We need our own survey robot for the ship: a torpedo-shaped autonomous underwater vehicle, 324 mm in diameter, with a deck cart to stand on. Our survey group's engineers build and run these themselves, twelve a year, and open them at sea. So it should come apart in sections that can be serviced one at a time. This is a premium product; losing one hurts far more than what it costs to make.

It works down to 600 m in sea water, and sits on deck anywhere from -10 to 45 °C. One charge has to last 24 hours and cover at least 100 km, and it must hold 2 m/s against a current. Payload is 30 kg: about 9 kg of side-looking sonars, the rest sensors that change from job to job without upsetting how it floats. The body is 12 inch pipe size, 323.9 mm, because the ship's chocks are cut for that; fins, sonars and aerial may stand outside it. Keep it under 4.4 m long and 320 kg in air. The crane lifts it on one hook in a swell, so allow 3 g. We also tow it by the nose: 3.3 kN straight ahead, 1.65 kN across. Our dock holds it afloat by two V-shaped eyes ahead of the nose, 10 mm thick and 136 mm wide at the root, the lower level and the upper tipped up 16°. The cart has to roll through a 1.2 m door.

If it leaks, loses power or overstays its mission, it must come up by itself, be easy to find, and give the crew a line without anyone swimming. A general machine shop makes the parts. Its lathe swings 280 mm and its mill has 600 mm of vertical travel.

---

## What 600 m and one hook ask

Sea pressure is 1025 × 9.81 × 600 = 6.0 MPa. Lifting 286 kg at 3 g is 8.4 kN. A buoyant vehicle must weigh almost exactly what it displaces, so every kilogram of hull comes out of payload or battery.

## Main choices

| Choice | Taken | Rejected, and why |
|---|---|---|
| Hull wall | 17 mm or more where fittings pierce it, 10 mm round the batteries | 17 mm throughout adds 12 kg over the 680 mm of battery barrel clear of the rings |
| Section joint | Tapered flanges in a two-part band | Axial M6 screws: an 11 mm head pocket in the 16 mm between socket and skin leaves 2.5 mm a side |
| Steering | Three fins at 120° | Four fins in an upright cross give 2 fins' worth of pitch force against 1.73, for a fourth motor and set of seals |
| Ballast release | Permanent magnet, released by current | A 4 W electromagnet uses 96 Wh a day and drops the weight at every power cut on deck |
| Lifting | Straps round the hull | An M8 thread 8 mm deep, with 2.25 mm of pilot, would pierce the 10 mm battery wall |

## A hull that the mill can reach

Hoop stress at the bore is 2pRo²/(Ro² − Ri²): 61 MPa at 17 mm and 101 MPa at 10 mm. A round hole multiplies this by about 2.5. That gives 152 MPa in the thick wall, but 252 MPa in the thin one, above the 240 MPa yield of 6061-T6. So nothing passes through the battery barrels. Counting only their end rings as supports, 2.6E(t/D)^2.5/(L/D − 0.45√(t/D)) puts elastic buckling at 14 MPa.

The forward tube is 22 mm thick because the switch cup's seat and gland leave only 15.5 mm. The navigation housing has an internal keel that leaves 42 mm round the Doppler log.

Full-diameter pieces don't fit the lathe, so they are milled standing up. The long hulls are each two barrels, 470 mm at most, bonded in machined laps with an O-ring inboard of the epoxy.

## Joints that open on deck

A spigot with two 3.53 mm O-rings enters each 292 mm socket. At depth the sea closes the joint with 6.0 × π × 151² = 430 kN through a 5 mm neck: 92 MPa.

Lifting is what tries to open it. At station 1810, 145 kg hangs 0.86 m ahead; less the forward strap's lift, 3 g gives about 2.8 kN m. That peaks at M/πr² = 38 N/mm. The 10° flanks turn it into 2 kN of hoop tension, or 1 kN for each of two M6 screws.

## Floating the same on every job

Eighteen 1.5 kg lead weights sit in three stacks on the payload tray. Up to 21 kg of dry sensors replace lead kilo for kilo about the same centre. Four nose plates and two stacks of keel plates adjust trim with the hull shut. I estimate 2.8 kg of net buoyancy.

## Driving and steering

I estimate 4.2 N m at 800 rpm for 2.5 m/s; 2 m/s then needs 4.2 × 0.8² = 2.7 N m. A frameless motor rated 5 N m drives the propeller directly, without a gearbox. The sea pushes the 20 mm shaft forward with 1.9 kN. This goes through the shaft collar and rotor hub into the front 7204 bearing. Two spring-energised PTFE seals enclose an oil chamber.

A fin of 0.025 m² stalled at 2.5 m/s sees about 79 N. Acting 34 mm behind the shaft, that is 2.7 N m. The gearmotor's 2.4 N m through 21:63 teeth gives 7.2 N m, counted as 6 after losses. Seal friction at depth must fit in the difference. Sea pressure puts 680 N on each fin shaft, which its outer 6201 bearing takes.

## Getting it back

The steel keel weight adds 2.9 kg of lift when dropped. The tail board's guard has its own battery and acts on a leak, loss of the bus or mission timeout. It also runs strobe and antenna, and releases a nose float that carries up a line made fast to the tow eye. A pull plug disarms it on deck, and a depth switch blocks the drop near the surface.

The bail's eye is at station 1836, so the forward strap carries 68% of the lift, 5.7 kN. Each leg leaves the hull at 20°: 5.7/(2 sin 20°) = 8.3 kN, or 67 MPa in 62 × 2 mm and at most 94 MPa across the ears' bolt holes.

## Pieces at twelve a year

| Family | Material | Process and what it asks |
|---|---|---|
| Hull tubes | 6061-T6 | Extruded with tray rails, then milled at ends and ports |
| Rings, half bands | 6061-T6 | Milled; every cut reachable from an end or side |
| Tail housing | A356, T6 | Sand cast on end, milled at seats and ports |
| Fin ring, motor and seal housings, tow tube | 6061-T6 | Turned; under 280 mm |
| Shafts | Stainless 316 | Turned; running fits ground |
| Fin gears | 42CrMo4 | Turned and hobbed |
| Fins, propeller, mast | PA12 | Powder printed; no moulds |
| Nose fairing, cradles | HDPE | Milled |
| Trays | 5052-H32 | Laser cut flat |
| Dock eyes, straps | Stainless 316 | Laser cut; straps bent and rolled |
| Cart frame | Aluminium pipe | Sawn, slip-on fittings |

Motors, bearings, seals, sonars, navigation instruments, connectors and castors are bought. Ten packs of 522 Wh stand on one tray.

## Wiring, assembly and service

One bus links all dry sections, with a plug and service loop between each pair. No electrical cable runs along the outside of the pressure hull. Each dry section has a leak probe.

Bonded hulls are pressure tested empty. The three trays are built up on the bench, slide into their rails and are clamped at the ends; the navigation plate is fixed to the Doppler log. Sections join from the tail forward; a vacuum test follows, then bail, trim plates, nose weights, tow tube, nose, drop weight, fins and propeller. For service, four screws free a band once both sides are held. Once the bus and the tray's other leads are unplugged at the section's joints, two more free the tray, which slides out aft. Payload, navigation and battery sections need the bail off first, because it bridges the joints where their bus plugs are reached.

## Check against the brief

The changes below to nose fairing, payload hull, guard, float release, drop weight and cart aren't yet in the model that follows, and hold up its release.

| Target | Verdict |
|---|---|
| 323.9 mm body | Met on the bare hull only. Bands stand 2 mm proud, straps 3 mm, anodes 10 mm, the depth switch 9 mm, the pull plug 1 mm, the drop weight 19 mm and keel plates with their screws 18 mm, or 32 mm with a full stack of 14, so the chocks must miss them. Bail, strobe and shore plugs stand out above. Question to the buyer: can the chocks stand at stations 1270, 2290 and 2880, like the cart's cradles? |
| Under 4.4 m | Met: 3.94 m, dock eyes to spinner |
| Under 320 kg | Met by estimate: 286 kg; to be weighed |
| 600 m | To be tested. Tubes and necks calculate safely; I estimate 135 MPa at the Doppler log's hole. The flat front bulkhead isn't shown to hold: freely supported, its 34 mm see 1.24 × 6.0 × (146/34)² = 137 MPa, which tapped holes can nearly double, past yield. Work out the stress at their edges before release, and thicken the plate if it is too high |
| 24 h, 100 km | To be tested: 5220 Wh/215 W = 24.3 h, 131 km at 1.5 m/s. There is no reserve for cold or aged cells, so survey at 1.2 m/s: shaft power falls from 76 to 39 W, and 24 h takes 24 × 178 = 4270 Wh for 104 km. The 18% left won't cover cells that are both cold and aged: measure the packs' capacity in cold water, and replace them once they give less than 4270 Wh |
| 2 m/s | To be tested; torque has margin, 2.7 of 5 N m. A charge then lasts 5220/(215 − 76 + 180) = 16 h; the buyer must say whether that is long enough |
| 30 kg payload, same float | To be tested. The mass balances kilo for kilo, but sensors are bulkier than lead, so they sit higher and cost righting moment: work out what each set leaves. The payload hull has no spare port for a sensor that must touch the water, and needs one with a plug |
| 3 g on one hook | To be tested by proof lift; strap and band screws calculate safely, at 94 MPa against a yield of 205 MPa and 1 kN against at least 4 kN |
| Tow 3.3 kN ahead | To be tested; upper tie-rod studs see at most 34 MPa above their preload of 105 MPa, against a yield of 240 MPa. The M12 tow eye's rating, 340 kg along the hull and 170 kg across it, just covers both pulls |
| Tow 1.65 kN across | Not met yet. It acts 297 mm ahead of the bulkhead: 490 N m. The rods alone would bend at their studs, and the fairing isn't shown to share the load. So a tube, 80 mm across with a 7 mm wall, is clamped between latch plate and bulkhead, and bends at 18 MPa. To keep it from tipping over its edge, the two rods 82 mm away need 490/(2 × 0.082) = 3.0 kN each; their screws, tightened to 8 N m, preload them to about 5 kN. The nose weights centre the tube, so at least one stays on. But the HDPE fairing also fills the 268 mm from latch plate to bulkhead shoulder, and from 20 to 45 °C it grows 268 × 25 × (150 − 23) × 10⁻⁶ = 0.85 mm more than aluminium. Tightened warm, it takes the clamping force from the tube and loses it in cold water, so it must be milled 1.5 mm shorter |
| Dock eyes | Met in size and angle: 10 mm thick, 136 mm wide at the root, the lower level and the upper tipped up 16°; light, for holding afloat only |
| Comes up, is found, gives a line | Not met for every leak, nor for a broken bus cable; the rest to be tested. Total lift is 5.7 kg, so a leak beyond about 5.5 litres sinks it. Work out what a failed seal lets in on the way up, and add drop weight to outweigh it. This must hang below the lead stacks, as in the tail it would upset the trim, and replace lead by its weight in water: sensors leave 27 − 21 = 6 kg to spare, and more would cost payload. A broken bus cable looks to the guard like the pull plug and disarms it, so below 3 m it must ignore the plug, and an alarm raised there must keep strobe and antenna on at the surface. The float's current runs through the same cable: its release needs a battery and timer of its own in the forward section |
| -10 to 45 °C | To be tested |
| Sections serviced singly | Not met safely. Payload, navigation and battery need the bail off, and with the band at 1810 free, the 145 kg ahead centres at 950 and tips over the cart's front cradle at 1270. Longer rails must carry cradles that hold each freed part ahead of and behind its centre, slide along with it, and clear its bands and keel fittings |
| 1.2 m door | Met: under 1.0 m with castors turned outward |
| Premium cost | Not costed |

design.py (build123d, millimetres) builds the pieces and their assembly, and ends with product, the parts list, where each made piece names the folder of its shop programs. Its other words: bodies: what moves as one, the first standing still; joins: how the copies of a body hold; joints: a tree, each at 0 in the pose drawn; couples: gears, screws, belts and cables; cables: drawn only; order: each copy with the way it comes from, and how far; show: about six seconds of the product at work; yearly: how many are made in a year; spec: the ratings, loads, sizes and flows of such a product; drives: what moves each axis; tools: tool points with their payload; balances: it walks, flies, swims or balances; harnesses: wires and cables with their ends, holds and runs, cut to length. Part 1 of 5:

FILE: design.py
"""Modular 324 mm autonomous underwater vehicle with a recovery nose, on its deck cart.

The nose points to -y and starboard is -x. A station is a distance aft of the nose cap's face.
A clock angle runs round the hull from the top toward port. Hull pieces are built about the y axis;
in radial pieces z is the distance from that axis. Turned outlines are (radius, length) pairs.
"""
from collections import defaultdict, namedtuple
from math import acos, atan2, cos, degrees, pi, radians, sin, sqrt, tan

from build123d import *


AFT, FORE, UP, DOWN, PORT, STARBOARD = (0, 1, 0), (0, -1, 0), (0, 0, 1), (0, 0, -1), (1, 0, 0), (-1, 0, 0)
ON_BASE = (Align.CENTER, Align.CENTER, Align.MIN)
HANGING = (Align.CENTER, Align.CENTER, Align.MAX)
SIDES = (-1, 1)
DIAGONALS = (45, 135, 225, 315)
PITCH = {3: 0.5, 4: 0.7, 5: 0.8, 6: 1, 8: 1.25, 10: 1.5, 12: 1.75, 12.7: 1.27, 16: 1.5, 36: 1.5}
CLEARANCE = {3: 3.4, 4: 4.5, 5: 5.5, 6: 6.6, 8: 9, 12: 13}
WASHER_T = 1.6  # M6 and M8
SINK_D = {3: 6.72, 4: 8.96}  # ISO 10642 heads
PILOT_PAST_THREAD = 1.8  # pitches
PILOT_PAST_REAMER, REAM_STOCK = 1, 0.2
EDGE_BREAK = 0.3  # cut edges that a hand meets are chamfered so much before coating, or tumbled
DOWEL, SMALL_DOWEL, DOWEL_PRESS, DOWEL_PLAY = (6, 16), (4, 12), 0.03, 0.02  # ISO 2338

# A hole: "drill", "flat" (flat bottom), "sink" (90 degrees), "ream", "tap", "ream through" or "tap through".
Bore = namedtuple("Bore", "kind at along d depth")
Via = namedtuple("Via", "u v")  # in an outline: the point that an arc passes through
Tube = namedtuple("Tube", "length wall rails edge")  # an extruded hull tube; the length of its rails, and x of its tray's edge


def clock(angle, radius, y=0.0):
    return (radius * sin(radians(angle)), y, radius * cos(radians(angle)))


def swung(point, angle):
    return tuple(Vector(point).rotate(Axis.Y, angle))


def radial(kind, angle, radius, y, d, depth):
    return Bore(kind, clock(angle, radius, y), clock(angle, -1), d, depth)


def dowel_hole(at, along, d, depth, tight=False, through=False):
    return Bore("ream through" if through else "ream", at, along, d - DOWEL_PRESS if tight else d + DOWEL_PLAY, depth)


def corners(dx, dy, x=0.0, y=0.0):
    return [(x + i * dx / 2, y + j * dy / 2) for i in SIDES for j in SIDES]


def grooves(land, root, starts, width):
    return [p for s in starts for p in ((land, s), (root, s), (root, s + width), (land, s + width))]


def shifted(points, by, way=1):
    return [type(p)(p[0], by + way * p[1]) if isinstance(p, Via) else (p[0], by + way * p[1]) for p in points][::way]


def ogive(distance, length, drop):
    """Hull radius at a distance along an arc that leaves the parallel body on its tangent."""
    bend = (length ** 2 + drop ** 2) / (2 * drop)
    return HULL_R - bend + sqrt(bend ** 2 - distance ** 2)


# ---------------------------------------------------------------- hull and section joints
AXIS_HEIGHT = 950
HULL_D, HULL_WALL = 323.9, 17  # 57 MPa at 600 m, and it would buckle at four times that depth
HULL_R = HULL_D / 2
BORE_R = HULL_R - HULL_WALL
FORWARD_WALL, RING_WALL = 22, 28  # thicker where the switch pierces the hull, and in the rings
BATTERY_WALL = 10  # nothing pierces it: 100 MPa at 600 m
CLEAR_R = HULL_R - RING_WALL  # through the rings
J_NOSE, J_FORWARD, J_PAYLOAD, J_NAV, J_BATTERY, J_TAIL = 356, 798, 906, 1810, 2120, 3010
FLANGE_R, NECK_R, FLANGE_ROOT, FLANK_ANGLE, NECK_END = 157.5, 151, 12, 10, 26
SOCKET_R, SPIGOT_R, SPIGOT_LENGTH = 146, 145.94, 25  # 292 H8/f7
CORD, GROOVE_DEPTH, GROOVE_WIDTH, SPIGOT_GROOVES = 3.53, 2.8, 4.8, (-20, -10)  # ISO 3601 glands
LEAD_IN = (1.5, 2.6)  # 30 degrees, at each mouth of the hull that such an O-ring enters
SHOULDER_END, LAP, LAP_SEAT_R, GLUE_LINE = 48, 35, 148, 0.12  # the black rings and the tail ring are bonded in machined seats
LAP_GROOVE, LAP_DOWEL_R = 26, 155.5  # the O-ring goes in ahead of the epoxy, and a dowel clocks the ring
# Each long hull is two barrels of 470 at most, which stand under the mill's spindle and are bonded likewise
BARREL_SEAT_R, BARREL_DOWEL, BARREL_DOWEL_R = 153, (3, 10), 158.2
KEY_CLOCK, KEY_SIZE, KEY_SEAT = 30, (12, 8, 36), 155.5  # DIN 6885 A key that clocks band and flanges
NOTCH_WIDTH, NOTCH_FLOOR, NOTCH_CORNER = 12.2, 152, 3.2
HULL_ANODE, ANODE_LUG, ANODE_SEAT = (35, 11), 6, 160.5  # the joints insulate, so each tube has its own zinc on a bare thread


def flank(radius):
    return FLANGE_ROOT - (radius - NECK_R) * tan(radians(FLANK_ANGLE))


def mouth(radius, depth):
    """A socket's outline, from its floor out over the lead-in."""
    return [(radius, depth), (radius, LEAD_IN[1]), (radius + LEAD_IN[0], 0)]


def lap_dowel(y, along, tight=False):
    return dowel_hole((0, y, LAP_DOWEL_R), along, DOWEL[0], DOWEL[1] / 2, tight)


def barrel_dowel(y, along, tight=False):
    return dowel_hole((0, y, BARREL_DOWEL_R), along, BARREL_DOWEL[0], BARREL_DOWEL[1] / 2, tight)


def lap_outline(seat):
    """The outside of a lap that is bonded in a seat of that radius, from its shoulder to its tip."""
    land = seat - GLUE_LINE
    return [(land, 0), *grooves(land, seat - GROOVE_DEPTH, [LAP_GROOVE], GROOVE_WIDTH), (land, LAP - 1), (land - 1, LAP)]


def anode_seat(y, angle=180, seat=ANODE_SEAT, skin=HULL_R):
    return [radial("flat", angle, skin, y, HULL_ANODE[0] + 1, skin - seat), radial("tap", angle, seat, y, 5, 7.3)]


FLANGE = [(FLANGE_R, 0), (FLANGE_R, flank(FLANGE_R)), (NECK_R, FLANGE_ROOT), (NECK_R, NECK_END)]
SPIGOT = [(CLEAR_R, -SPIGOT_LENGTH), (SPIGOT_R - 1, -SPIGOT_LENGTH), (SPIGOT_R, 1 - SPIGOT_LENGTH),
          *grooves(SPIGOT_R, SOCKET_R - GROOVE_DEPTH, SPIGOT_GROOVES, GROOVE_WIDTH), (SPIGOT_R, 0)]
SPIGOT_END = [*SPIGOT, *FLANGE, (HULL_R, NECK_END)]
SOCKET_END = [*mouth(SOCKET_R, NECK_END), *FLANGE, (HULL_R, NECK_END)]
LAP_OUTLINE, BARREL_LAP = lap_outline(LAP_SEAT_R), lap_outline(BARREL_SEAT_R)
LAP_SEAT, BARREL_SEAT = ([*mouth(seat, LAP + 1), (HULL_R, 0)] for seat in (LAP_SEAT_R, BARREL_SEAT_R))
SOCKET_RING = [(CLEAR_R, NECK_END), *SOCKET_END, (HULL_R, SHOULDER_END), *shifted(LAP_OUTLINE, SHOULDER_END), (CLEAR_R, SHOULDER_END + LAP)]
SOCKET_RING_BORES = [lap_dowel(SHOULDER_END, FORE, True)]
COUPLING_LENGTH, NAV_LENGTH = J_PAYLOAD - J_FORWARD, J_BATTERY - J_NAV
COUPLING_BORE_R = 138
COUPLING_END = [(COUPLING_BORE_R, -SPIGOT_LENGTH), *SPIGOT_END[1:]]
COUPLING_RING = [*COUPLING_END, *shifted(COUPLING_END, COUPLING_LENGTH, -1)]
COUPLING_BORES = [radial("flat", 0, HULL_R, COUPLING_LENGTH / 2 + 8, 6, 3)]  # top mark
NAV_HOUSING = [*COUPLING_END, *shifted(COUPLING_END, NAV_LENGTH, -1)]

BAND_R, BAND_FOOT_R, BAND_BACK_R, BAND_HALF_WIDTH, BAND_GAP = 164, 152.5, 159, 25.6, 4  # it can draw in 1.5, which takes up 0.5 along the hull
BAND_SCREW_R, BAND_SCREW_Y, BAND_LUG, BAND_POCKET = 158.5, 19, 10, 10.5
BAND_SIDE = [(BAND_BACK_R, flank(BAND_BACK_R)), (BAND_FOOT_R, flank(BAND_FOOT_R)), (BAND_FOOT_R, BAND_HALF_WIDTH), (BAND_R, BAND_HALF_WIDTH)]
BAND = [*BAND_SIDE, *shifted(BAND_SIDE, 0, -1)]
BAND_THREADS = [Bore("tap", (-BAND_GAP / 2, s * BAND_SCREW_Y, -BAND_SCREW_R), STARBOARD, 6, 16) for s in SIDES]
BAND_BORES = [*BAND_THREADS,
              *[Bore("drill", (-BAND_GAP / 2, s * BAND_SCREW_Y, BAND_SCREW_R), STARBOARD, CLEARANCE[6], BAND_LUG + 1) for s in SIDES],
              *[Bore("flat", (-BAND_GAP / 2 - BAND_LUG - 52, s * BAND_SCREW_Y, BAND_SCREW_R), PORT, BAND_POCKET, 52) for s in SIDES]]

# Fine trim, with the hull shut: a stack of 0 to 14 plates, 90 g each in water, on a flat of the keel at each end
TRIM_PLATE, TRIM_CORNER, TRIM_HOLES, TRIM_COUNT, TRIM_SEAT = (80, 92, 2), 32, (-26, 6), 7, 160.5  # washers make up the screws' length
TRIM_STATIONS, TRIM_FLAT = (500, 3084), (64, 94)


def trim_threads(y):
    return [radial("tap", 180, TRIM_SEAT, y + v, 5, 7.3) for v in TRIM_HOLES]


# ---------------------------------------------------------------- hull ports
STEM_D, STEM_HEAD_D, STEM_HEX = 12.7, 21, (19, 3, 14)  # 1/2-20 UNF bulkhead fittings; their hexagon: across flats, from, to
CUP_D, CUP_FLANGE, CUP_THREAD, CUP_POCKET_D, CUP_FLOOR, CUP_BASE = 66, 4, 36, 29, -28, 13  # M36 x 1.5; the sea seats it; the pocket takes a 19 mm socket
CUP_THREAD_SPAN, CUP_STEP, CUP_GLAND = (-3.6, -15), (20, -1.4), (45.4, 1.5)  # the step backs the O-ring against the sea


def cup_outline(floor):
    bottom = floor - CUP_BASE
    return [(0, bottom), (16.5, bottom), (17, bottom + 0.5), (17, -16), (CUP_THREAD / 2, CUP_THREAD_SPAN[1]),
            (CUP_THREAD / 2, CUP_THREAD_SPAN[0]), (17, CUP_THREAD_SPAN[0]), (17, CUP_STEP[1]), CUP_STEP, (CUP_STEP[0], 0), (CUP_D / 2, 0), (CUP_D / 2, 2),
            (CUP_D / 2 - 2, CUP_FLANGE), (24, CUP_FLANGE), (CUP_POCKET_D / 2 + 1, 1), (CUP_POCKET_D / 2, -1), (CUP_POCKET_D / 2, floor), (0, floor)]


def cup_bores(floor):
    return [Bore("tap through", (0, 0, floor), DOWN, STEM_D, CUP_BASE),
            *[Bore("drill", (0, s * 27.5, CUP_FLANGE), DOWN, 4, CUP_FLANGE) for s in SIDES]]  # for a pin spanner, outside the O-ring


FITTING_HEAD = STEM_HEX[2]  # of a bulkhead fitting, above its seat
SHORE_FLOOR = CUP_FLANGE - FITTING_HEAD  # a shore connector's whole locking sleeve stands above its cup, free for the fingers
SLEEVE_THREAD, SLEEVE_D, SLEEVE_LENGTH, DUMMY_GRIP, DUMMY_EYE, WET_PLUG_LENGTH = (16, 8), 22, 13, (6, 18, 9), 18, 30  # wet-mate plugs with locking sleeves
PLUG_R, PLUG_GROOVE, SMALL_GROOVE_DEPTH, SMALL_GROOVE_WIDTH = CUP_POCKET_D / 2 - 0.1, 4, 1.55, 2.65  # glands for 2 mm cord
PULL_PLUG = [(0, 0), (PLUG_R - 1, 0), (PLUG_R, 1), *grooves(PLUG_R, CUP_POCKET_D / 2 - SMALL_GROOVE_DEPTH, [PLUG_GROOVE], SMALL_GROOVE_WIDTH),
             (PLUG_R, 10), (6, 10), (6, 19), (5, 20), (0, 20)]
PLUG_EYE = 15.5
PLUG_MAGNET, MAGNET_POTTING = (10, 5), 1  # epoxy covers the magnet
PLUG_BORES = [Bore("flat", (0, 0, 0), UP, PLUG_MAGNET[0] + 0.2, PLUG_MAGNET[1] + MAGNET_POTTING), Bore("drill", (-6, 0, PLUG_EYE), PORT, 4, 12),
              Bore("drill", (0, 9.2, 0), UP, 2, 10)]  # vent, so that trapped air or water can't push the plug out


def cup_seat(angle, y, seat, bore):
    return [radial("flat", angle, HULL_R, y, CUP_D + 1, HULL_R - seat), radial("flat", angle, seat, y, *CUP_GLAND),
            radial("tap through", angle, seat - CUP_GLAND[1], y, CUP_THREAD, seat - bore)]


# ---------------------------------------------------------------- nose
CAP_LENGTH, CAP_R, NOSE_SHOULDER, NOSE_END = 47, 118, 220, J_NOSE - NECK_END
NOSE_TAPER = NOSE_SHOULDER - CAP_LENGTH
NOSE_SKIN = [(0, CAP_LENGTH), (CAP_R, CAP_LENGTH), Via(ogive(NOSE_TAPER / 2, NOSE_TAPER, HULL_R - CAP_R), CAP_LENGTH + NOSE_TAPER / 2),
             (HULL_R, NOSE_SHOULDER), (HULL_R, NOSE_END), (0, NOSE_END)]
SEAM_CLOCK, SEAT_FLOOR, FLOAT_GAP, COVER_GAP = 42, 88, 3.5, 1
FLOAT_BROW = [(CAP_LENGTH + 2, SEAT_FLOOR + 9), Via(68, 123), (110, 146)]  # (y, z)
NOSE_BORE_R, NOSE_BORE_FLAT, NOSE_BORE_CORNER, NOSE_ROOM_R, NOSE_ROOM_START = 72, 50, 20, 137, 222  # the flat keys the fairing on the upper tie rods
LATCH_PLATE_R, LATCH_PLATE_T = 78, 15
PROBE_CLOCK, PROBE_R, SCOOP_D, SCOOP_END, PROBE_TIP = 118, 123, 44, 128, 108
NOSE_DRAINS, COVER_SCREWS, COVER_SCREW_R, COVER_LUG = (100, 170), (251, 302), 152, 32
FLOAT_SKIN, FLOAT_MAGNET, FLOAT_MAGNET_Y, FLOAT_SPIGOT, ARMATURE_T = 2, (50, 25), NOSE_DRAINS[1], 4, 4  # the magnet's face stands up into the float and locates it
FLOAT_MAGNET_Z = SEAT_FLOOR + FLOAT_SPIGOT - FLOAT_MAGNET[1]
LINE_D, LINE_WELL, LINE_WELL_CORNER, LINE_GROOVE = 6, (120, 76, 30), 12, (12, 9)  # 7 m of recovery line lie under the float
FLOOD_HOLE = (93, 190)  # clock, station
ROOM_DRAIN = 300  # station of the drain of the room before the bulkhead


def across_seam(kind, side, y, start, d, depth):
    """A hole square to the cover's seam, starting so far above it."""
    along = Vector(clock(side * (SEAM_CLOCK + 90), 1))
    return Bore(kind, tuple(Vector(clock(side * SEAM_CLOCK, COVER_SCREW_R, y)) - along * start), tuple(along), d, depth)


COVER_THREADS = [across_seam("tap", s, y, 0, 6, 20) for s in SIDES for y in COVER_SCREWS]
COVER_BORES = [b for s in SIDES for y in COVER_SCREWS for b in (across_seam("flat", s, y, COVER_LUG + 52, 14, 52),
                                                                across_seam("drill", s, y, COVER_LUG, CLEARANCE[6], COVER_LUG))]
NOSE_BORES = [*COVER_THREADS,
              *[Bore("drill", clock(s * PROBE_CLOCK, PROBE_R, SCOOP_END), AFT, 24, NOSE_ROOM_START - SCOOP_END) for s in SIDES],
              Bore("flat", (0, FLOAT_MAGNET_Y, SEAT_FLOOR), DOWN, FLOAT_MAGNET[0] + 0.5, SEAT_FLOOR - FLOAT_MAGNET_Z),
              *[Bore("drill", (0, y, z), DOWN, CLEARANCE[6], z - NOSE_BORE_FLAT) for y, z in zip(NOSE_DRAINS, (SEAT_FLOOR - LINE_WELL[2], FLOAT_MAGNET_Z))],
              *[radial("drill", 180, HULL_R, y, 12, 92) for y in (*NOSE_DRAINS, ROOM_DRAIN)],  # drains and driver access
              *[radial("drill", s * FLOOD_HOLE[0], HULL_R, FLOOD_HOLE[1], 13, 92) for s in SIDES]]
CAP = [(0, 0), (83, 0), Via(91, 2.5), (96.5, 9), (CAP_R, CAP_LENGTH), (0, CAP_LENGTH)]
CAP_TOP, CAP_MOUTH_R, CAP_FLOOR, CAP_NOTCH = 96, 76, 37, 40
CAP_MOUTH = [(-CAP_NOTCH / 2, 130), (-CAP_NOTCH / 2, 86), clock(-50, CAP_MOUTH_R)[::2], Via(0, -CAP_MOUTH_R),
             clock(50, CAP_MOUTH_R)[::2], (CAP_NOTCH / 2, 86), (CAP_NOTCH / 2, 130)]
CAP_WINDOW, CAP_WINDOW_CORNER = (126, 36, -14), 9.5  # width, height, centre
ROD_CIRCLE_R, ROD_D, ROD_STUD, ROD_RELIEF = 59, 16, 18, 3.2
CAP_THREADS = [Bore("tap through", clock(a, 62, CAP_LENGTH), AFT, 5, LATCH_PLATE_T) for a in (-72, 72, 165, 195)]
CAP_BORES = [*[Bore("drill", (b.at[0], CAP_FLOOR, b.at[2]), AFT, CLEARANCE[5], CAP_LENGTH - CAP_FLOOR) for b in CAP_THREADS],
             *[Bore("drill", clock(a, ROD_CIRCLE_R, CAP_FLOOR), AFT, 15, CAP_LENGTH - CAP_FLOOR) for a in DIAGONALS]]
FRAME_T, FRAME_BAR, FRAME_BASE, FRAME_HALF_WIDTH, FRAME_REACH, FRAME_Y, FRAME_TILT = 10, 10, 20, 68, 98, 24, 16
BLOCK_WIDTH, BLOCK_FRONT, BLOCK_BOTTOM, BLOCK_TOP = 112, 13, -21, -3
BLOCK_FLANGE, BLOCK_HEEL = (-31, 3), 35.5  # the flange stands 17 above and below the screws
TILT_SLOPE = tan(radians(FRAME_TILT))
HEEL_Z = BLOCK_TOP + (FRAME_Y - BLOCK_HEEL) * TILT_SLOPE
BLOCK_SIDE = [(BLOCK_FRONT, BLOCK_BOTTOM), (CAP_FLOOR, BLOCK_BOTTOM), (CAP_FLOOR, BLOCK_FLANGE[0]), *[(CAP_LENGTH, z) for z in BLOCK_FLANGE],
              (BLOCK_HEEL + (BLOCK_FLANGE[1] - HEEL_Z) * TILT_SLOPE, BLOCK_FLANGE[1]), (BLOCK_HEEL, HEEL_Z), (BLOCK_FRONT, BLOCK_TOP + (FRAME_Y - BLOCK_FRONT) * TILT_SLOPE)]
FRAME_HOLES = (-28, 16)  # the upper frame is turned over, so that the screws pass each other
FRAME_THREADS = [*[Bore("tap", (x, FRAME_Y, BLOCK_BOTTOM), UP, 8, 12) for x in FRAME_HOLES],
                 *[Bore("tap", (-x, FRAME_Y, BLOCK_TOP), (0, -sin(radians(FRAME_TILT)), -cos(radians(FRAME_TILT))), 8, 12) for x in FRAME_HOLES]]
FRAME_BORES = [Bore("drill", (x, 0, FRAME_T), DOWN, CLEARANCE[8], FRAME_T) for x in FRAME_HOLES]
BLOCK_THREADS = [Bore("tap", (x, CAP_LENGTH, CAP_WINDOW[2]), FORE, 8, 17) for x in (-47, 0, 47)]
# The recovery line's eye, DIN 582 M12, is rated 340 kg along the hull and 170 kg across it
TOW_EYE, TOW_EYE_Z, TOW_EYE_ROOM = (30, 10, 30, 54, 26), 40, 46  # collar and its height; the ring's bore, outside and centre
TOW_EYE_THREAD = Bore("tap through", (0, 0, 0), UP, 12, 11)
LATCH_PLATE_BORES = [*CAP_THREADS, Bore("drill", (0, CAP_LENGTH, TOW_EYE_Z), AFT, CLEARANCE[12], LATCH_PLATE_T),
                     *[Bore("drill", b.at, AFT, CLEARANCE[8], LATCH_PLATE_T) for b in BLOCK_THREADS],
                     *[Bore("drill", clock(a, ROD_CIRCLE_R, CAP_LENGTH), AFT, CLEARANCE[8], LATCH_PLATE_T) for a in DIAGONALS]]
BULKHEAD_FACE, BULKHEAD_BACK = -38, -4  # from the joint
BULKHEAD_T = BULKHEAD_BACK - BULKHEAD_FACE
BULKHEAD = [(0, BULKHEAD_FACE), (NOSE_ROOM_R - 1.5, BULKHEAD_FACE), (NOSE_ROOM_R - 0.5, BULKHEAD_FACE + 1), (NOSE_ROOM_R - 0.5, -NECK_END),
            *shifted([*SPIGOT, *FLANGE], 0, -1), (CLEAR_R, BULKHEAD_BACK), (0, BULKHEAD_BACK)]
ROD_THREADS = [Bore("tap", clock(a, ROD_CIRCLE_R, BULKHEAD_FACE), AFT, 10, ROD_STUD + 3) for a in DIAGONALS]
ANODE_THREAD = Bore("tap", clock(180, 108, BULKHEAD_FACE), AFT, 8, 16)
NOSE_PORTS = [Bore("tap through", clock(a, r, BULKHEAD_FACE), AFT, STEM_D, BULKHEAD_T)
              for a, r in ((-PROBE_CLOCK, PROBE_R), (PROBE_CLOCK, PROBE_R), (-80, 112), (-15, 105), (20, 110))]  # probe, transducer, depth, vacuum, float release
BULKHEAD_BORES = [*ROD_THREADS, ANODE_THREAD, *NOSE_PORTS]
ROD_LENGTH = J_NOSE + BULKHEAD_FACE - CAP_LENGTH - LATCH_PLATE_T
TOW_TUBE, TUBE_SLOT, ROD_GAP = (66, 80), (22, 20), 0.5  # takes the bending of a tow across; the rods end short of the latch plate, and so clamp the tube
TIE_ROD = [(0, ROD_GAP), (ROD_D / 2 - 0.5, ROD_GAP), (ROD_D / 2, ROD_GAP + 0.5), (ROD_D / 2, ROD_LENGTH), (3.9, ROD_LENGTH), (3.9, ROD_LENGTH + ROD_RELIEF), (5, ROD_LENGTH + ROD_RELIEF),
           (5, ROD_LENGTH + ROD_STUD - 1), (4, ROD_LENGTH + ROD_STUD), (0, ROD_LENGTH + ROD_STUD)]
ROD_BORES = [Bore("tap", (0, ROD_GAP, 0), AFT, 8, 13)]
NOSE_WEIGHT, NOSE_WEIGHT_COUNT, ROD_COLLAR = (180, 160, 5), 4, (ROD_D, 28, 12)  # 0.9 kg each: on the tie rods they set the pitch, and can be changed with the hull shut
NOSE_WEIGHT_BORES = [*[Bore("drill", (*clock(a, ROD_CIRCLE_R)[::2], NOSE_WEIGHT[2]), DOWN, ROD_D + 0.5, NOSE_WEIGHT[2]) for a in DIAGONALS],
                     Bore("drill", (0, 0, NOSE_WEIGHT[2]), DOWN, TOW_TUBE[1] + 0.5, NOSE_WEIGHT[2])]

# ---------------------------------------------------------------- tubes and sonar arrays (y from the tube's middle)
FORWARD_MID, PAYLOAD_MID, BATTERY_MID = (J_NOSE + J_FORWARD) / 2, (J_PAYLOAD + J_NAV) / 2, (J_BATTERY + J_TAIL) / 2
TRAY_T, TRAY_FLOOR, TRAY_PROUD = 3, -97, 0.1  # a tray stands proud of its rails' ends, where washers clamp it
RAIL_TOP, RAIL_BOTTOM, RAIL_GRIP, RAIL_PLAY, RAIL_END = -86, -106, 9, (1.2, 0.4), 40  # two slotted rails are extruded with each tube
RAIL_SCREW, TRAY_WASHER = (-3.5, -91.5), (6.4, 17, 3)  # from the tray's edge, and z; DIN 7349
TRAY_TONGUE = (10.2, 4.5)  # from the tray's edge, and length: it lies between the two washers, which centre it
FORWARD_LENGTH = J_FORWARD - J_NOSE - 2 * SHOULDER_END
FORWARD_TUBE = Tube(FORWARD_LENGTH, FORWARD_WALL, FORWARD_LENGTH - 2 * (LAP + 1), 88)
PAYLOAD_LENGTH, PAYLOAD_SEAM, BATTERY_LENGTH, END_RING_SHOULDER = J_NAV - J_PAYLOAD, -18, J_TAIL - J_BATTERY, 34
BARREL_LENGTH = BATTERY_LENGTH / 2 - END_RING_SHOULDER
PAYLOAD_TUBE = Tube(PAYLOAD_LENGTH, HULL_WALL, PAYLOAD_LENGTH - 2 * RAIL_END, 100)
BATTERY_BARREL, BATTERY_TUBE = (Tube(length, BATTERY_WALL, length - 2 * (LAP + 1), 100) for length in (BARREL_LENGTH, 2 * BARREL_LENGTH))
FLANGED_END = [(BORE_R, NECK_END), *SOCKET_END]
END_RING = [*FLANGED_END, *shifted([(HULL_R, 0), *BARREL_LAP, (BORE_R, LAP)], END_RING_SHOULDER)]
END_RING_DOWEL = barrel_dowel(END_RING_SHOULDER, FORE, True)
FRAME_RING = [*shifted([*BARREL_LAP[1:], (BORE_R, LAP)], 0, -1), *BARREL_LAP[1:], (BORE_R, LAP)]  # joins the battery's barrels, and stiffens them
PAYLOAD_FORE = [*shifted(FLANGED_END, -PAYLOAD_LENGTH / 2), *shifted([(HULL_R, 0), *BARREL_LAP, (BORE_R, LAP)], PAYLOAD_SEAM)]
PAYLOAD_AFT = [*shifted([(BORE_R, LAP + 1), *BARREL_SEAT], PAYLOAD_SEAM), *shifted(FLANGED_END, PAYLOAD_LENGTH / 2, -1)]
PATCH_SIZE, PATCH_Y, PATCH_FLOOR, PATCH_RIM, PATCH_CORNER = (54, 196, 2), -57, 158.5, 3, 3.5
BLIND_CLOCK, BLIND_YS = 23, (-145, 97)  # four blind sockets
SWITCH_CLOCK, SWITCH_Y, SWITCH_SEAT = -75, 2, 157
ARRAY_CLOCK, ARRAY_SEAT, ARRAY_STEM_D, ARRAY_STEM_END, ARRAY_FOOT_D = 118, 161, 15, 145, 24
ARRAY_GROOVE = 154
LONG_ARRAY = (54, 850, 168, 190)  # width, length, inner and outer face
END_SCREW = (408, 177)  # y, z
LONG_FEET, LONG_FOOT_HOLE, LONG_STEM_Y, ARRAY_LUG = (-380, -130, 130, 380), 6.4, -250, 14  # the stem locates the array, the screws float
SHORT_ARRAY = (54, 364, 180, 212)
SHORT_ARRAY_Y, SHORT_STEM_Y, BRACKET_Y = 11, 40, 150
BRACKET_SIZE, BRACKET_SEAT, BRACKET_SCREW_X = (84, 34), 160.5, 35  # flat seats milled in the tube
BRACKET_THREADS = [Bore("tap", (s * BRACKET_SCREW_X, 0, SHORT_ARRAY[2]), DOWN, 5, 12) for s in SIDES]
BRACKET_FOOT_X = 11
BRACKET_BORES = [*BRACKET_THREADS, *[b for s in SIDES for b in (
    Bore("flat", (s * BRACKET_FOOT_X, 0, SHORT_ARRAY[2]), DOWN, 10, SHORT_ARRAY[2] - BRACKET_SEAT - ARRAY_LUG),
    Bore("drill", (s * BRACKET_FOOT_X, 0, BRACKET_SEAT + ARRAY_LUG), DOWN, CLEARANCE[5], ARRAY_LUG))]]
ARRAY_EAR_T = 6


def stem_port(angle, y, wall):
    return [radial("flat", angle, HULL_R, y, ARRAY_FOOT_D + 2, HULL_R - ARRAY_SEAT), radial("ream through", angle, ARRAY_SEAT, y, ARRAY_STEM_D, wall),
            radial("sink", angle, ARRAY_SEAT, y, ARRAY_STEM_D + 2, 0)]


def rail_section(tube, side):
    face, back, roof, sill = tube.edge - RAIL_GRIP, tube.edge + RAIL_PLAY[0], TRAY_FLOOR + RAIL_PLAY[1], TRAY_FLOOR - TRAY_T
    root = [(sqrt((HULL_R - tube.wall + 2) ** 2 - z ** 2), z) for z in (RAIL_BOTTOM, RAIL_TOP)]
    return [(side * x, z) for x, z in ((face, RAIL_BOTTOM), *root, (face, RAIL_TOP), (face, roof), (back, roof), (back, sill), (face, sill))]


def rail_threads(tube, ends=SIDES):
    return [Bore("tap", (s * (tube.edge + RAIL_SCREW[0]), end * tube.rails / 2, RAIL_SCREW[1]), (0, -end, 0), 6, 19) for end in ends for s in SIDES]


FORWARD_THREADS = [Bore("tap", swung((x, y, BRACKET_SEAT), s * ARRAY_CLOCK), clock(s * ARRAY_CLOCK, -1), 5, 7.3)
                   for s in SIDES for x, y in corners(2 * BRACKET_FOOT_X, 2 * BRACKET_Y)]
KEEL_ANODE = anode_seat(0)
FORWARD_BORES = [*FORWARD_THREADS, *[b for s in SIDES for b in stem_port(s * ARRAY_CLOCK, SHORT_STEM_Y, FORWARD_WALL)],
                 *cup_seat(SWITCH_CLOCK, SWITCH_Y, SWITCH_SEAT, HULL_R - FORWARD_WALL), *KEEL_ANODE, *trim_threads(TRIM_STATIONS[0] - FORWARD_MID),
                 *[radial("flat", s * BLIND_CLOCK, HULL_R, y, 12, 6) for s in SIDES for y in BLIND_YS], *[lap_dowel(s * FORWARD_LENGTH / 2, (0, -s, 0)) for s in SIDES]]
PAYLOAD_THREADS = [radial("tap", s * ARRAY_CLOCK, ARRAY_SEAT, y, 5, 7.3) for s in SIDES for y in LONG_FEET]
PAYLOAD_ANODES, PAYLOAD_DOWEL = [anode_seat(s * 190) for s in SIDES], barrel_dowel(PAYLOAD_SEAM, FORE, True)
PAYLOAD_BORES = [*[radial("flat", s * ARRAY_CLOCK, HULL_R, y, ARRAY_FOOT_D + 2, HULL_R - ARRAY_SEAT) for s in SIDES for y in LONG_FEET],
                 *PAYLOAD_THREADS, *[b for s in SIDES for b in stem_port(s * ARRAY_CLOCK, LONG_STEM_Y, HULL_WALL)], *[b for seat in PAYLOAD_ANODES for b in seat]]
PAYLOAD_FORE_BORES = [*[b for b in PAYLOAD_BORES if b.at[1] < PAYLOAD_SEAM], PAYLOAD_DOWEL]
PAYLOAD_AFT_BORES = [*[b for b in PAYLOAD_BORES if b.at[1] > PAYLOAD_SEAM], barrel_dowel(PAYLOAD_SEAM, AFT)]
BARREL_ANODE_CLOCK = 129  # over the root of a rail, which gives its thread depth
BARREL_ANODE = anode_seat(0, BARREL_ANODE_CLOCK)
BARREL_BORES = [*BARREL_ANODE, *[barrel_dowel(s * BARREL_LENGTH / 2, (0, -s, 0)) for s in SIDES]]

# ---------------------------------------------------------------- lifting bail
STRAP_STATIONS, STRAP_WIDTH, STRAP_T, STRAP_BEND_R, EAR_TOP = (1660, 2214), 62, 2, 6, 220
LINER_T, LINER_SQUEEZE, LINER_WIDTH, LINER_GAP = 1.5, 0.15, 72, 4  # the gap in degrees
STRAP_R = HULL_R + LINER_T - LINER_SQUEEZE
BAIL_T, BAIL_ARCH = 12, 168  # it stands on the liners and bridges two bands
BAIL = [(1626, STRAP_R), (1696, STRAP_R), (1704, BAIL_ARCH), (2170, BAIL_ARCH), (2178, STRAP_R), (2248, STRAP_R), (2248, 222), (1812, 294), (1626, 224)]  # (station, z)
BAIL_EYE = (1836, 220, 116, 58)  # station, z, length, height
EAR_HOLES = corners(32, 21, 0, 199)
STRAP_RISE = 20  # the strap leaves the hull on a tangent this far from the top, and lifts by tension alone: 70 MPa at 3 g
SHIM_T = 3  # the take-up: shims from 0 to 6 are chosen so that the bolts stretch the strap round its tube
EAR_FACE_X = BAIL_T / 2 + SHIM_T
EAR_BEND_X = EAR_FACE_X + STRAP_T + STRAP_BEND_R
EAR_BEND_Z = (STRAP_R + STRAP_T + STRAP_BEND_R) / cos(radians(STRAP_RISE)) - EAR_BEND_X * tan(radians(STRAP_RISE))
EAR_BLOCK_T = 12  # the strap is bent round the blocks' noses
EAR_BLOCK_BORES = [Bore("drill", (0, y, z), PORT, CLEARANCE[8], EAR_BLOCK_T) for y, z in EAR_HOLES]
BAIL_BORES = [Bore("drill", (BAIL_T / 2, s + y - BAIL_EYE[0], z), STARBOARD, CLEARANCE[8], BAIL_T) for s in STRAP_STATIONS for y, z in EAR_HOLES]

# ---------------------------------------------------------------- chassis, battery and electronics
STANDOFF_D, STANDOFF_HEIGHT, BOARD_T = 4.2, 12, 1.6
TIE_SLOT, TIE_BRIDGE, TIE_MOUNT, TIE_MOUNT_Y, TIE_MOUNT_CLOCKS = (4, 8), 6, (19, 19, 6), 104, (5, 35, 62, -75, 180)
NODE_BOARD, NODE_HOLES = (130, 80), corners(120, 70)
COLLECTOR_BOARD, COLLECTOR_HOLES = (44, 330), [(x, y) for x in (-17, 17) for y in (-160, -108, -36, 108, 160) if (x > 0) == (abs(y) != 108)]
POWER_BOARD, POWER_HOLES = (80, 230), [*corners(70, 220), (-35, 0), (35, 0)]
BUS_VOLTS, BUS_NETS = 29, ("VBUS", "GND", "A", "B", "LEAK", "RUN", "SPE1", "SPE2", "VFLOAT", "FLOAT_LOW")  # A, B: RS-485; SPE: single-pair Ethernet
ONWARD_NETS = (*BUS_NETS[:6], "SPE3", "SPE4", *BUS_NETS[8:])  # a section board keeps the pair that leads forward apart from the one that comes from aft
HOST_NETS, FLOAT_NETS = ("VHOST", "GND", "A", "B", "SPE3", "SPE4", "SPE1", "SPE2"), BUS_NETS[8:]
NODE_PLUGS = {"J1": (43.5, 32), "J2": (43.5, -31), "J3": (24, -31), "J4": (-46, -33), "J5": (-24, -33), "J6": (-22, 34), "J7": (-2, -33), "J8": (8, 34), "J9": (-45, 34)}
NODE_PORTS = ("J4", "J5", "J7")
CHARGE_NETS, SHORE_NETS = ("GND", "VCHARGE", "PILOT", "GND", "VCHARGE"), ("LINK_FEED", "LINK_RETURN", "SHORE1", "SHORE2")
COLLECTOR_INLET_X, COLLECTOR_OUTLET, COLLECTOR_DATA, COLLECTOR_LINK_Y = -13, (-4, 36), (9, 14), -94
POWER_PLUGS = {"J1": (-24, -96), "J2": (-24, -74), "J3": (12, 52), "J4": (-24, 70), "J5": (17.5, 100), "J6": (17.5, 80)}
TAIL_PLUGS = {"J1": (36, 14), "J2": (24, 62), "J3": (22, 42), "J4": (22, -60), "J5": (-26, -62), "J6": (46, 48), "J7": (0, 26), "J8": (46, -42), "J9": (-52, -20),
              **{f"J{10 * kind + n + 1}": clock(120 * n + angle, r)[::2] for kind, angle, r in ((1, 102, 56), (2, 63, 66)) for n in range(3)}}
SONAR_UNIT, MODEM, COMPUTER, INERTIAL_UNIT = (110, 100, 40), (110, 60, 30), (90, 96, 60), (100, 100, 90)
UNIT_INSET = 10  # of the tapped feet
FORWARD_UNITS = {"Acoustic modem": (MODEM, -102), "Sonar transceiver": (SONAR_UNIT, -15)}
PAYLOAD_UNITS = {"Sonar transceiver": (SONAR_UNIT, -190), "Computer": (COMPUTER, 130)}
FORWARD_NODE_Y, PAYLOAD_NODE_Y = 93, 365
FORWARD_TIES = [(68, 10), (68, -50), (-68, -90), (-68, 20)]
PAYLOAD_TIES = [(66, 210 - 116 * k) for k in range(6)] + [(-66, 240 - 100 * k) for k in range(4)]
WEIGHT_SIZE, WEIGHT_HOLES, WEIGHTS_UNDER, WEIGHTS_ABOVE = (100, 134, 10), (-40, 40), 2, 4
PAYLOAD_WEIGHTS = (-320, 0, 251)  # three stacks, 27 kg in all, which payload replaces kilo for kilo; it floats level, 2.8 kg light
PACK, PACK_PITCH, PACK_COUNT, PACK_FOOT_X, PACK_TOP_X, PACK_SOCKET_X = (156, 70, 128), 72, 10, 50, (-36, 60), -66
PACK_YS = [(k - (PACK_COUNT - 1) / 2) * PACK_PITCH for k in range(PACK_COUNT)]
DECK_X, DECK_T, DECK_Z = (-50, 86), 2, TRAY_FLOOR + PACK[2]
DECK_SCREWS = [(PACK_TOP_X[k % 2], y) for k, y in enumerate(PACK_YS)]
COLLECTOR_AT, POWER_AT = [(-23, s * PACK_PITCH * PACK_COUNT / 4) for s in SIDES], (43, 238)
DECK_NODE_AT, DECK_NODE_HOLES = (43, -285), [(v, u) for u, v in NODE_HOLES]
DECK_TIES = {"bus": [(64, y) for y in (60, -65, -190)], "bank": [(38, -40), (38, 50)], "data": [(12, 10), (12, -140)]}
LOG_Y, LOG_SEAT, LOG_FLANGE_D, LOG_FLANGE_T, LOG_BODY_D, LOG_TOP = NAV_LENGTH / 2, 146, 130, 14, 90, -60
LOG_THREADS = [Bore("tap", (x, y, -LOG_SEAT), UP, 5, 11) for x, y in corners(80, 80, 0, LOG_Y)]
NAV_KEEL, NAV_KEEL_LENGTH = 104, 240  # a keel inside leaves 42 of wall round the log: 135 MPa at the hole's edge at 600 m
NAV_BORES = [radial("flat", 180, HULL_R, LOG_Y, LOG_FLANGE_D + 1, HULL_R - LOG_SEAT), radial("flat", 180, LOG_SEAT, LOG_Y, LOG_BODY_D + 0.3, LOG_SEAT - NAV_KEEL + 1), *LOG_THREADS]
NAV_ANODE = anode_seat(LOG_Y + 100)
NAV_PLATE, NAV_Z, NAV_INERTIAL_Y, NAV_NODE_Y, NAV_WINDOW_D, NAV_TIES = (160, 300, 5), LOG_TOP + 9, -92, 105, 30, [(66, -120), (66, -30)]
# A block seats in a rebate of the Doppler log, and its two dowels pass through the plate into the inertial unit.
LOG_REBATE_Y, LOG_REBATE_Z, NAV_BLOCK, NAV_DOWEL_DEPTH = -36, -82, (64, 36), 7
NAV_BLOCK_Y = LOG_REBATE_Y - NAV_BLOCK[1] / 2
NAV_DOWELS = [(s * 24, NAV_BLOCK_Y) for s in SIDES]
LOG_MOUNT_THREADS = [Bore("tap", (s * 14, LOG_REBATE_Y, (LOG_TOP + LOG_REBATE_Z) / 2), AFT, 6, 16) for s in SIDES]
NAV_BLOCK_THREADS = [Bore("tap", (x, y + s * 11.5, NAV_Z), DOWN, 4, 9) for x, y in NAV_DOWELS for s in SIDES]
NAV_BLOCK_DOWELS = [dowel_hole((x, y, NAV_Z), DOWN, DOWEL[0], NAV_DOWEL_DEPTH, True) for x, y in NAV_DOWELS]
NAV_BLOCK_BORES = [*NAV_BLOCK_THREADS, *NAV_BLOCK_DOWELS, *[Bore("drill", b.at, FORE, CLEARANCE[6], NAV_BLOCK[1]) for b in LOG_MOUNT_THREADS]]
NAV_SLOT = (8, DOWEL[0] + DOWEL_PLAY)  # the second dowel only clocks the plate
NAV_PLATE_BORES = [dowel_hole((*NAV_DOWELS[0], NAV_PLATE[2]), DOWN, DOWEL[0], NAV_PLATE[2], through=True),
                   *[Bore(kind, (*b.at[:2], NAV_PLATE[2]), DOWN, d, NAV_PLATE[2]) for b in NAV_BLOCK_THREADS for kind, d in (("drill", CLEARANCE[4]), ("sink", SINK_D[4]))]]


def unit_feet(size, y=0.0):
    return corners(size[0] - 2 * UNIT_INSET, size[1] - 2 * UNIT_INSET, 0, y)


# ---------------------------------------------------------------- tail shell (y from the fin shafts)
FIN_STATION, TAIL_SEAM = 3520, 3136
SEAM_Y, RING_FRONT, RING_BACK, CONE_BACK, SEAL_BACK, TIP_BACK = TAIL_SEAM - FIN_STATION, -50, 50, 165, 205, 266
CONE_R, CONE_SLOPE = 120, 0.28


def tail_r(y):
    return CONE_R - CONE_SLOPE * (y - RING_FRONT)


def cone(*ys):
    return [(tail_r(y), y) for y in ys]


TAIL_RING_LENGTH = TAIL_SEAM - J_TAIL
TAIL_SUMP_Y = 36  # behind its neck the ring is as thin as the payload hull, which leaves the tail a sump
TAIL_RING = [*SPIGOT_END, *shifted([(BORE_R, LAP + 1), *LAP_SEAT], TAIL_RING_LENGTH, -1), (BORE_R, TAIL_SUMP_Y), (CLEAR_R, TAIL_SUMP_Y)]
BACKUP, BACKUP_CLOCK, BACKUP_Z, BACKUP_RIM_R = (70, 40, 36), -45, 106, 144  # the backup battery hangs in the tail's mouth
BACKUP_SCREWS = [clock(s * 9, 138.5, -SPIGOT_LENGTH) for s in SIDES]
BACKUP_THREADS = [Bore("tap", swung(p, BACKUP_CLOCK), AFT, 4, 9) for p in BACKUP_SCREWS]
TAIL_RING_BORES = [*BACKUP_THREADS, lap_dowel(TAIL_RING_LENGTH, FORE), *trim_threads(TRIM_STATIONS[1] - J_TAIL)]
TAIL_MID_R, TAIL_MID_Y = 149.5, -217
TAIL_SKIN = [(HULL_R, SEAM_Y), Via(TAIL_MID_R, TAIL_MID_Y), (CONE_R, RING_FRONT)]
TAIL_SOCKET_R, TAIL_SOCKET_Y, TAIL_STEP_Y, TAIL_THROAT_R = 110, -87, -64, 107  # stepped, so that the O-rings pass clear of the screw holes
TAIL_STEP_R = TAIL_SOCKET_R + LEAD_IN[0]
TAIL_BELT_R, TAIL_MOUTH_Y = 125, SEAM_Y + 25  # 30 thick round the ports: 105 MPa at their edges at 600 m
TAIL_ROOM = [(TAIL_THROAT_R, TAIL_SOCKET_Y - 5), (114.5, TAIL_SOCKET_Y - 13), (TAIL_BELT_R, -158)]
TAIL_HOUSING = [(CLEAR_R, SEAM_Y - LAP), *shifted(LAP_OUTLINE, SEAM_Y, -1), *TAIL_SKIN, (TAIL_STEP_R + 0.5, RING_FRONT), (TAIL_STEP_R, RING_FRONT - 0.5),
                *shifted(mouth(TAIL_SOCKET_R, TAIL_STEP_Y - TAIL_SOCKET_Y), TAIL_STEP_Y, -1), (TAIL_THROAT_R, TAIL_SOCKET_Y), *TAIL_ROOM,
                (TAIL_BELT_R, TAIL_MOUTH_Y), (CLEAR_R, TAIL_MOUTH_Y)]
RING_SCREW_CLOCKS, RING_SCREW_Y, RING_LUG, RING_COLLAR_R = (72, 180, 288), -58, 5, TAIL_STEP_R - 0.05  # uneven, so the drive unit fits one way
RING_THREADS = [radial("tap", a, RING_COLLAR_R, RING_SCREW_Y, 5, 8.5) for a in RING_SCREW_CLOCKS]
MAST_Y, MAST_SEAT, MAST_CHORD, MAST_T, MAST_TOP, MAST_HEAD = -326, 156.5, 96, 32, 356, (52, 104, 26)
MAST_FOOT, MAST_FOOT_TOP, MAST_SCREWS = (56, 108), 169, corners(42, 84)
ANTENNA_FOOT, ANTENNA_TOP = MAST_SEAT + FITTING_HEAD, MAST_TOP - 8  # it stands on a wet connector, wholly outside the metal hull
POST_Y, POST_SEAT, POST_CHORD, POST_T, POST_TOP, STROBE_D = -242, 149, 40, 28, 295, 40
POST_FOOT, POST_FOOT_TOP, POST_SCREWS = (56, 48), 161, [(-21, 0), (21, 0)]
POST_FLAT, STROBE_GAP = (58, 50), 1.5  # post and strobe stand on one milled flat, and the strobe's head clears the post
FOOT_SCREW_REACH, FOOT_CORNER, MAST_RIB = 22, 8, 6
MAST_THREADS = [Bore("tap", (x, MAST_Y + y, HULL_R), DOWN, 4, HULL_R - MAST_FOOT_TOP + FOOT_SCREW_REACH - 0.8) for x, y in MAST_SCREWS]
POST_THREADS = [Bore("tap", (x, POST_Y + y, POST_SEAT), DOWN, 4, POST_SEAT - POST_FOOT_TOP + FOOT_SCREW_REACH - 0.8) for x, y in POST_SCREWS]
SHORE_PORTS, SHORE_SEAT = ((36, -268), (72, -284)), 149  # clock, y
DROP_Y, DROP_SEAT, DROP_MAGNET = -270, 148, (50, 20)
DROP_WEIGHT, DROP_PLAY, DROP_POCKET = (90, 180, 32), 1.5, DROP_MAGNET[1] - 0.5  # 2.9 kg in water, keyed in a pocket of the keel
DEPTH_SWITCH = (105, -330, 156.5)  # clock, y, seat: it bars the weight's release at the surface
TAIL_STEMS = ((0, MAST_Y, MAST_SEAT), DEPTH_SWITCH, (0, POST_Y, POST_SEAT), (180, DROP_Y, DROP_SEAT))
TAIL_ANODE_CLOCKS = (135, 225)
TAIL_ANODES = [anode_seat(-335, a, 157.5) for a in TAIL_ANODE_CLOCKS]
TAIL_DOWEL = lap_dowel(SEAM_Y, AFT, True)
TAIL_BORES = [*[b for a in RING_SCREW_CLOCKS for b in (radial("flat", a, RING_COLLAR_R + RING_LUG + 8, RING_SCREW_Y, 9.5, 8),
                                                       radial("drill", a, RING_COLLAR_R + RING_LUG, RING_SCREW_Y, CLEARANCE[5], RING_LUG + 1))],
              *[radial("flat", a, HULL_R, y, 24, HULL_R - seat) for a, y, seat in TAIL_STEMS[:2]],
              *[radial("tap through", a, seat, y, STEM_D, seat - TAIL_BELT_R + 0.5) for a, y, seat in TAIL_STEMS],
              *MAST_THREADS, *POST_THREADS, *[b for a, y in SHORE_PORTS for b in cup_seat(a, y, SHORE_SEAT, TAIL_BELT_R)],
              *[b for seat in TAIL_ANODES for b in seat], TAIL_DOWEL]

# ---------------------------------------------------------------- fin drives
FIN_CLOCKS, FIN_RANGE = (0, 120, 240), 25
RING_SPIGOT_R, RING_GROOVES, RING_MOUTH_R, RING_BORE_R, RING_WALL_Y, RING_END = 109.95, (-83, -74), 95, 80, 36, 74
MOTOR_SOCKET_R, MOTOR_SPIGOT_R, MOTOR_GROOVES = 78, 77.95, (56, 64)
MOTOR_LEAD_IN = (1.5, 5)  # 17 degrees (ISO 3601-2), twice as deep as the O-rings stand proud; its edges are polished round
THRUST_BEARING, FRONT_BEARING_Y, REAR_BEARING_Y = (20, 47, 14), 60, 157  # 7204 B
FRONT_SEAT_R = 23.49  # 47 N7

FIN_RING = [(RING_MOUTH_R + 2, TAIL_SOCKET_Y + 0.2), (RING_SPIGOT_R - 1, TAIL_SOCKET_Y + 0.2), (RING_SPIGOT_R, TAIL_SOCKET_Y + 2),
            *grooves(RING_SPIGOT_R, TAIL_SOCKET_R - GROOVE_DEPTH, RING_GROOVES, GROOVE_WIDTH), (RING_SPIGOT_R, TAIL_STEP_Y - 1.5), (RING_COLLAR_R, TAIL_STEP_Y + 1),
            (RING_COLLAR_R, RING_FRONT), *cone(RING_FRONT, RING_BACK),
            (MOTOR_SPIGOT_R, RING_BACK), *grooves(MOTOR_SPIGOT_R, MOTOR_SOCKET_R - GROOVE_DEPTH, MOTOR_GROOVES, GROOVE_WIDTH),
            (MOTOR_SPIGOT_R, RING_END - 2), (MOTOR_SPIGOT_R - 1, RING_END), (24, RING_END), (FRONT_SEAT_R, RING_END - 0.5),
            (FRONT_SEAT_R, FRONT_BEARING_Y), (19, FRONT_BEARING_Y), (19, RING_WALL_Y), (RING_BORE_R, RING_WALL_Y),
            (RING_BORE_R, RING_FRONT), (RING_MOUTH_R, RING_FRONT), (RING_MOUTH_R, TAIL_STEP_Y), (RING_MOUTH_R + 2, TAIL_STEP_Y - 4)]
CARTRIDGE_SEAT, CARTRIDGE_TOP, CARTRIDGE_END, CARTRIDGE_FLANGE_D, CARTRIDGE_PORT_D, CARTRIDGE_R, CARTRIDGE_GROOVES = 94, 99, 61, 64, 42, 20.97, (82.5, 87.5)
FIN_BEARING, FIN_BEARING_ZS = (12, 32, 10), (65, 82)  # 6201: the sea's 680 N on the shaft are 0.22 of its static rating
FIN_THRUST_Z, FIN_SEAT_R = FIN_BEARING_ZS[1] + FIN_BEARING[2], FIN_BEARING[1] / 2
GLAND_NECK_R, GLAND_TOP, GLAND_BORE_R, GLAND_ROOT_R, GLAND_WIDTH, FIN_GLANDS = 11, 104, 6.06, 7.7, 2.5, (95.2, 99.7)  # two O-rings on each slow shaft
CARTRIDGE = [(FIN_SEAT_R + 0.5, CARTRIDGE_END), (CARTRIDGE_R - 0.6, CARTRIDGE_END), (CARTRIDGE_R, CARTRIDGE_END + 1),
             *grooves(CARTRIDGE_R, CARTRIDGE_PORT_D / 2 - SMALL_GROOVE_DEPTH, CARTRIDGE_GROOVES, SMALL_GROOVE_WIDTH), (CARTRIDGE_R, CARTRIDGE_SEAT),
             (CARTRIDGE_FLANGE_D / 2, CARTRIDGE_SEAT), (CARTRIDGE_FLANGE_D / 2, CARTRIDGE_TOP), (GLAND_NECK_R, CARTRIDGE_TOP), (GLAND_NECK_R, GLAND_TOP), (GLAND_BORE_R, GLAND_TOP),
             *grooves(GLAND_BORE_R, GLAND_ROOT_R, FIN_GLANDS, GLAND_WIDTH)[::-1], (GLAND_BORE_R, FIN_THRUST_Z + 1.6), (13.5, FIN_THRUST_Z + 1.6), (13.5, FIN_THRUST_Z),
             (FIN_SEAT_R, FIN_THRUST_Z), *grooves(FIN_SEAT_R, 16.85, [FIN_BEARING_ZS[0]], -1.3), (FIN_SEAT_R, CARTRIDGE_END + 0.5)]  # DIN 472 groove
CARTRIDGE_SCREWS = corners(38, 38)
CARTRIDGE_BORES = [b for x, y in CARTRIDGE_SCREWS for b in (Bore("drill", (x, y, CARTRIDGE_TOP), DOWN, CLEARANCE[4], CARTRIDGE_TOP - CARTRIDGE_SEAT),
                                                            Bore("sink", (x, y, CARTRIDGE_TOP), DOWN, SINK_D[4], 0))]
CARTRIDGE_THREADS = [Bore("tap", swung((x, y, CARTRIDGE_SEAT), a), clock(a, -1), 4, 9) for a in FIN_CLOCKS for x, y in CARTRIDGE_SCREWS]
SPACER_LENGTH = FIN_BEARING_ZS[1] - FIN_BEARING_ZS[0] - FIN_BEARING[2]
BEARING_SPACER = [(13.5, 0), (15.6, 0), (15.95, 0.35), (15.95, SPACER_LENGTH - 0.35), (15.6, SPACER_LENGTH), (13.5, SPACER_LENGTH)]
FIN_SHAFT_R, FIN_SHAFT_ENDS, FIN_FLAT_X, FIN_FLAT_Z, FIN_SCREW_Z, WHEEL_PIN_Z = 6.006, (42, 160), 4.5, 107.5, 130, 47.5  # 12 m5
FLAT_RAMP = 30  # the flat runs out at this angle, and so passes the O-rings
FIN_SHAFT = [(0, FIN_SHAFT_ENDS[0]), (5.5, FIN_SHAFT_ENDS[0]), (FIN_SHAFT_R, FIN_SHAFT_ENDS[0] + 0.5), *grooves(FIN_SHAFT_R, 5.75, [FIN_THRUST_Z], 1.1),  # DIN 471 groove
             (FIN_SHAFT_R, FIN_SHAFT_ENDS[1] - 2), (5, FIN_SHAFT_ENDS[1]), (0, FIN_SHAFT_ENDS[1])]
FIN_SHAFT_BORES = [Bore("flat", (0, 0, FIN_SHAFT_ENDS[0]), UP, 6.1, 2.5), Bore("ream through", (0, -FIN_SHAFT_R, WHEEL_PIN_Z), AFT, 4, 2 * FIN_SHAFT_R),
                   Bore("tap", (FIN_FLAT_X, 0, FIN_SCREW_Z), STARBOARD, 4, 6.9),  # blind, so the round that passes the O-rings is unbroken
                   Bore("sink", (FIN_FLAT_X, 0, FIN_SCREW_Z), STARBOARD, 4.4, 0)]
MODULE, WHEEL_TEETH, PINION_TEETH, BACKLASH, WHEEL_FACE, PINION_FACE, PINION_TOP = 1, 63, 21, 0.07, (52, 60), (51.5, 60.5), 68
WHEEL_TIP_R, PINION_TIP_R = MODULE * (WHEEL_TEETH / 2 + 1), MODULE * (PINION_TEETH / 2 + 1)
MOTOR_OFFSET = MODULE * (WHEEL_TEETH + PINION_TEETH) / 2 * sin(radians(45))  # to port and forward of its fin shaft
WHEEL_BLANK = [(0, 43), (11, 43), (11, WHEEL_FACE[0]), (WHEEL_TIP_R, WHEEL_FACE[0]), (WHEEL_TIP_R, WHEEL_FACE[1]), (7.75, WHEEL_FACE[1]),
               (7.75, FIN_BEARING_ZS[0] - 0.1), (0, FIN_BEARING_ZS[0] - 0.1)]
WHEEL_BORES = [Bore("ream through", (0, 0, FIN_BEARING_ZS[0] - 0.1), DOWN, 12.02, 24), Bore("sink", (0, 0, FIN_BEARING_ZS[0] - 0.1), DOWN, 12.8, 0),
               Bore("ream through", (0, -11, WHEEL_PIN_Z), AFT, 4, 22)]
STOP_Z, STOP_PIN, STOP_TIP, STOP_HALF_ANGLE, STOP_ROOT_R = 56, (6, 24), 22, 38, 18  # the wheel's gap meets the pin at 30 degrees
STOP_GAP, STOP_CORNER = [clock(s * STOP_HALF_ANGLE, r)[::2] for s, r in ((-1, STOP_ROOT_R), (1, STOP_ROOT_R), (1, 46), (-1, 46))], 3.5
PINION_BLANK = [(0, PINION_FACE[0]), (PINION_TIP_R, PINION_FACE[0]), (PINION_TIP_R, PINION_FACE[1]), (8, PINION_FACE[1]), (8, PINION_TOP), (0, PINION_TOP)]
MOTOR_SHAFT_D, PINION_PIN, PINION_PIN_Z = 8, (3, 14), 64  # the pin shears at 22 N m, and the motor peaks at 3.3
PINION_BORES = [Bore("ream through", (0, 0, PINION_FACE[0]), UP, MOTOR_SHAFT_D + 0.02, PINION_TOP - PINION_FACE[0]), Bore("sink", (0, 0, PINION_FACE[0]), UP, MOTOR_SHAFT_D + 0.8, 0),
                Bore("ream through", (8, 0, PINION_PIN_Z), STARBOARD, PINION_PIN[0], 16)]
PINION_TURN = 135 - 45 * WHEEL_TEETH / PINION_TEETH + 180 / PINION_TEETH  # puts its teeth in the wheel's gaps
GEARMOTOR_D, GEARMOTOR_END, GEARMOTOR_PILOT_D, GEARMOTOR_LEAD_Z = 32, -19, 16, -10
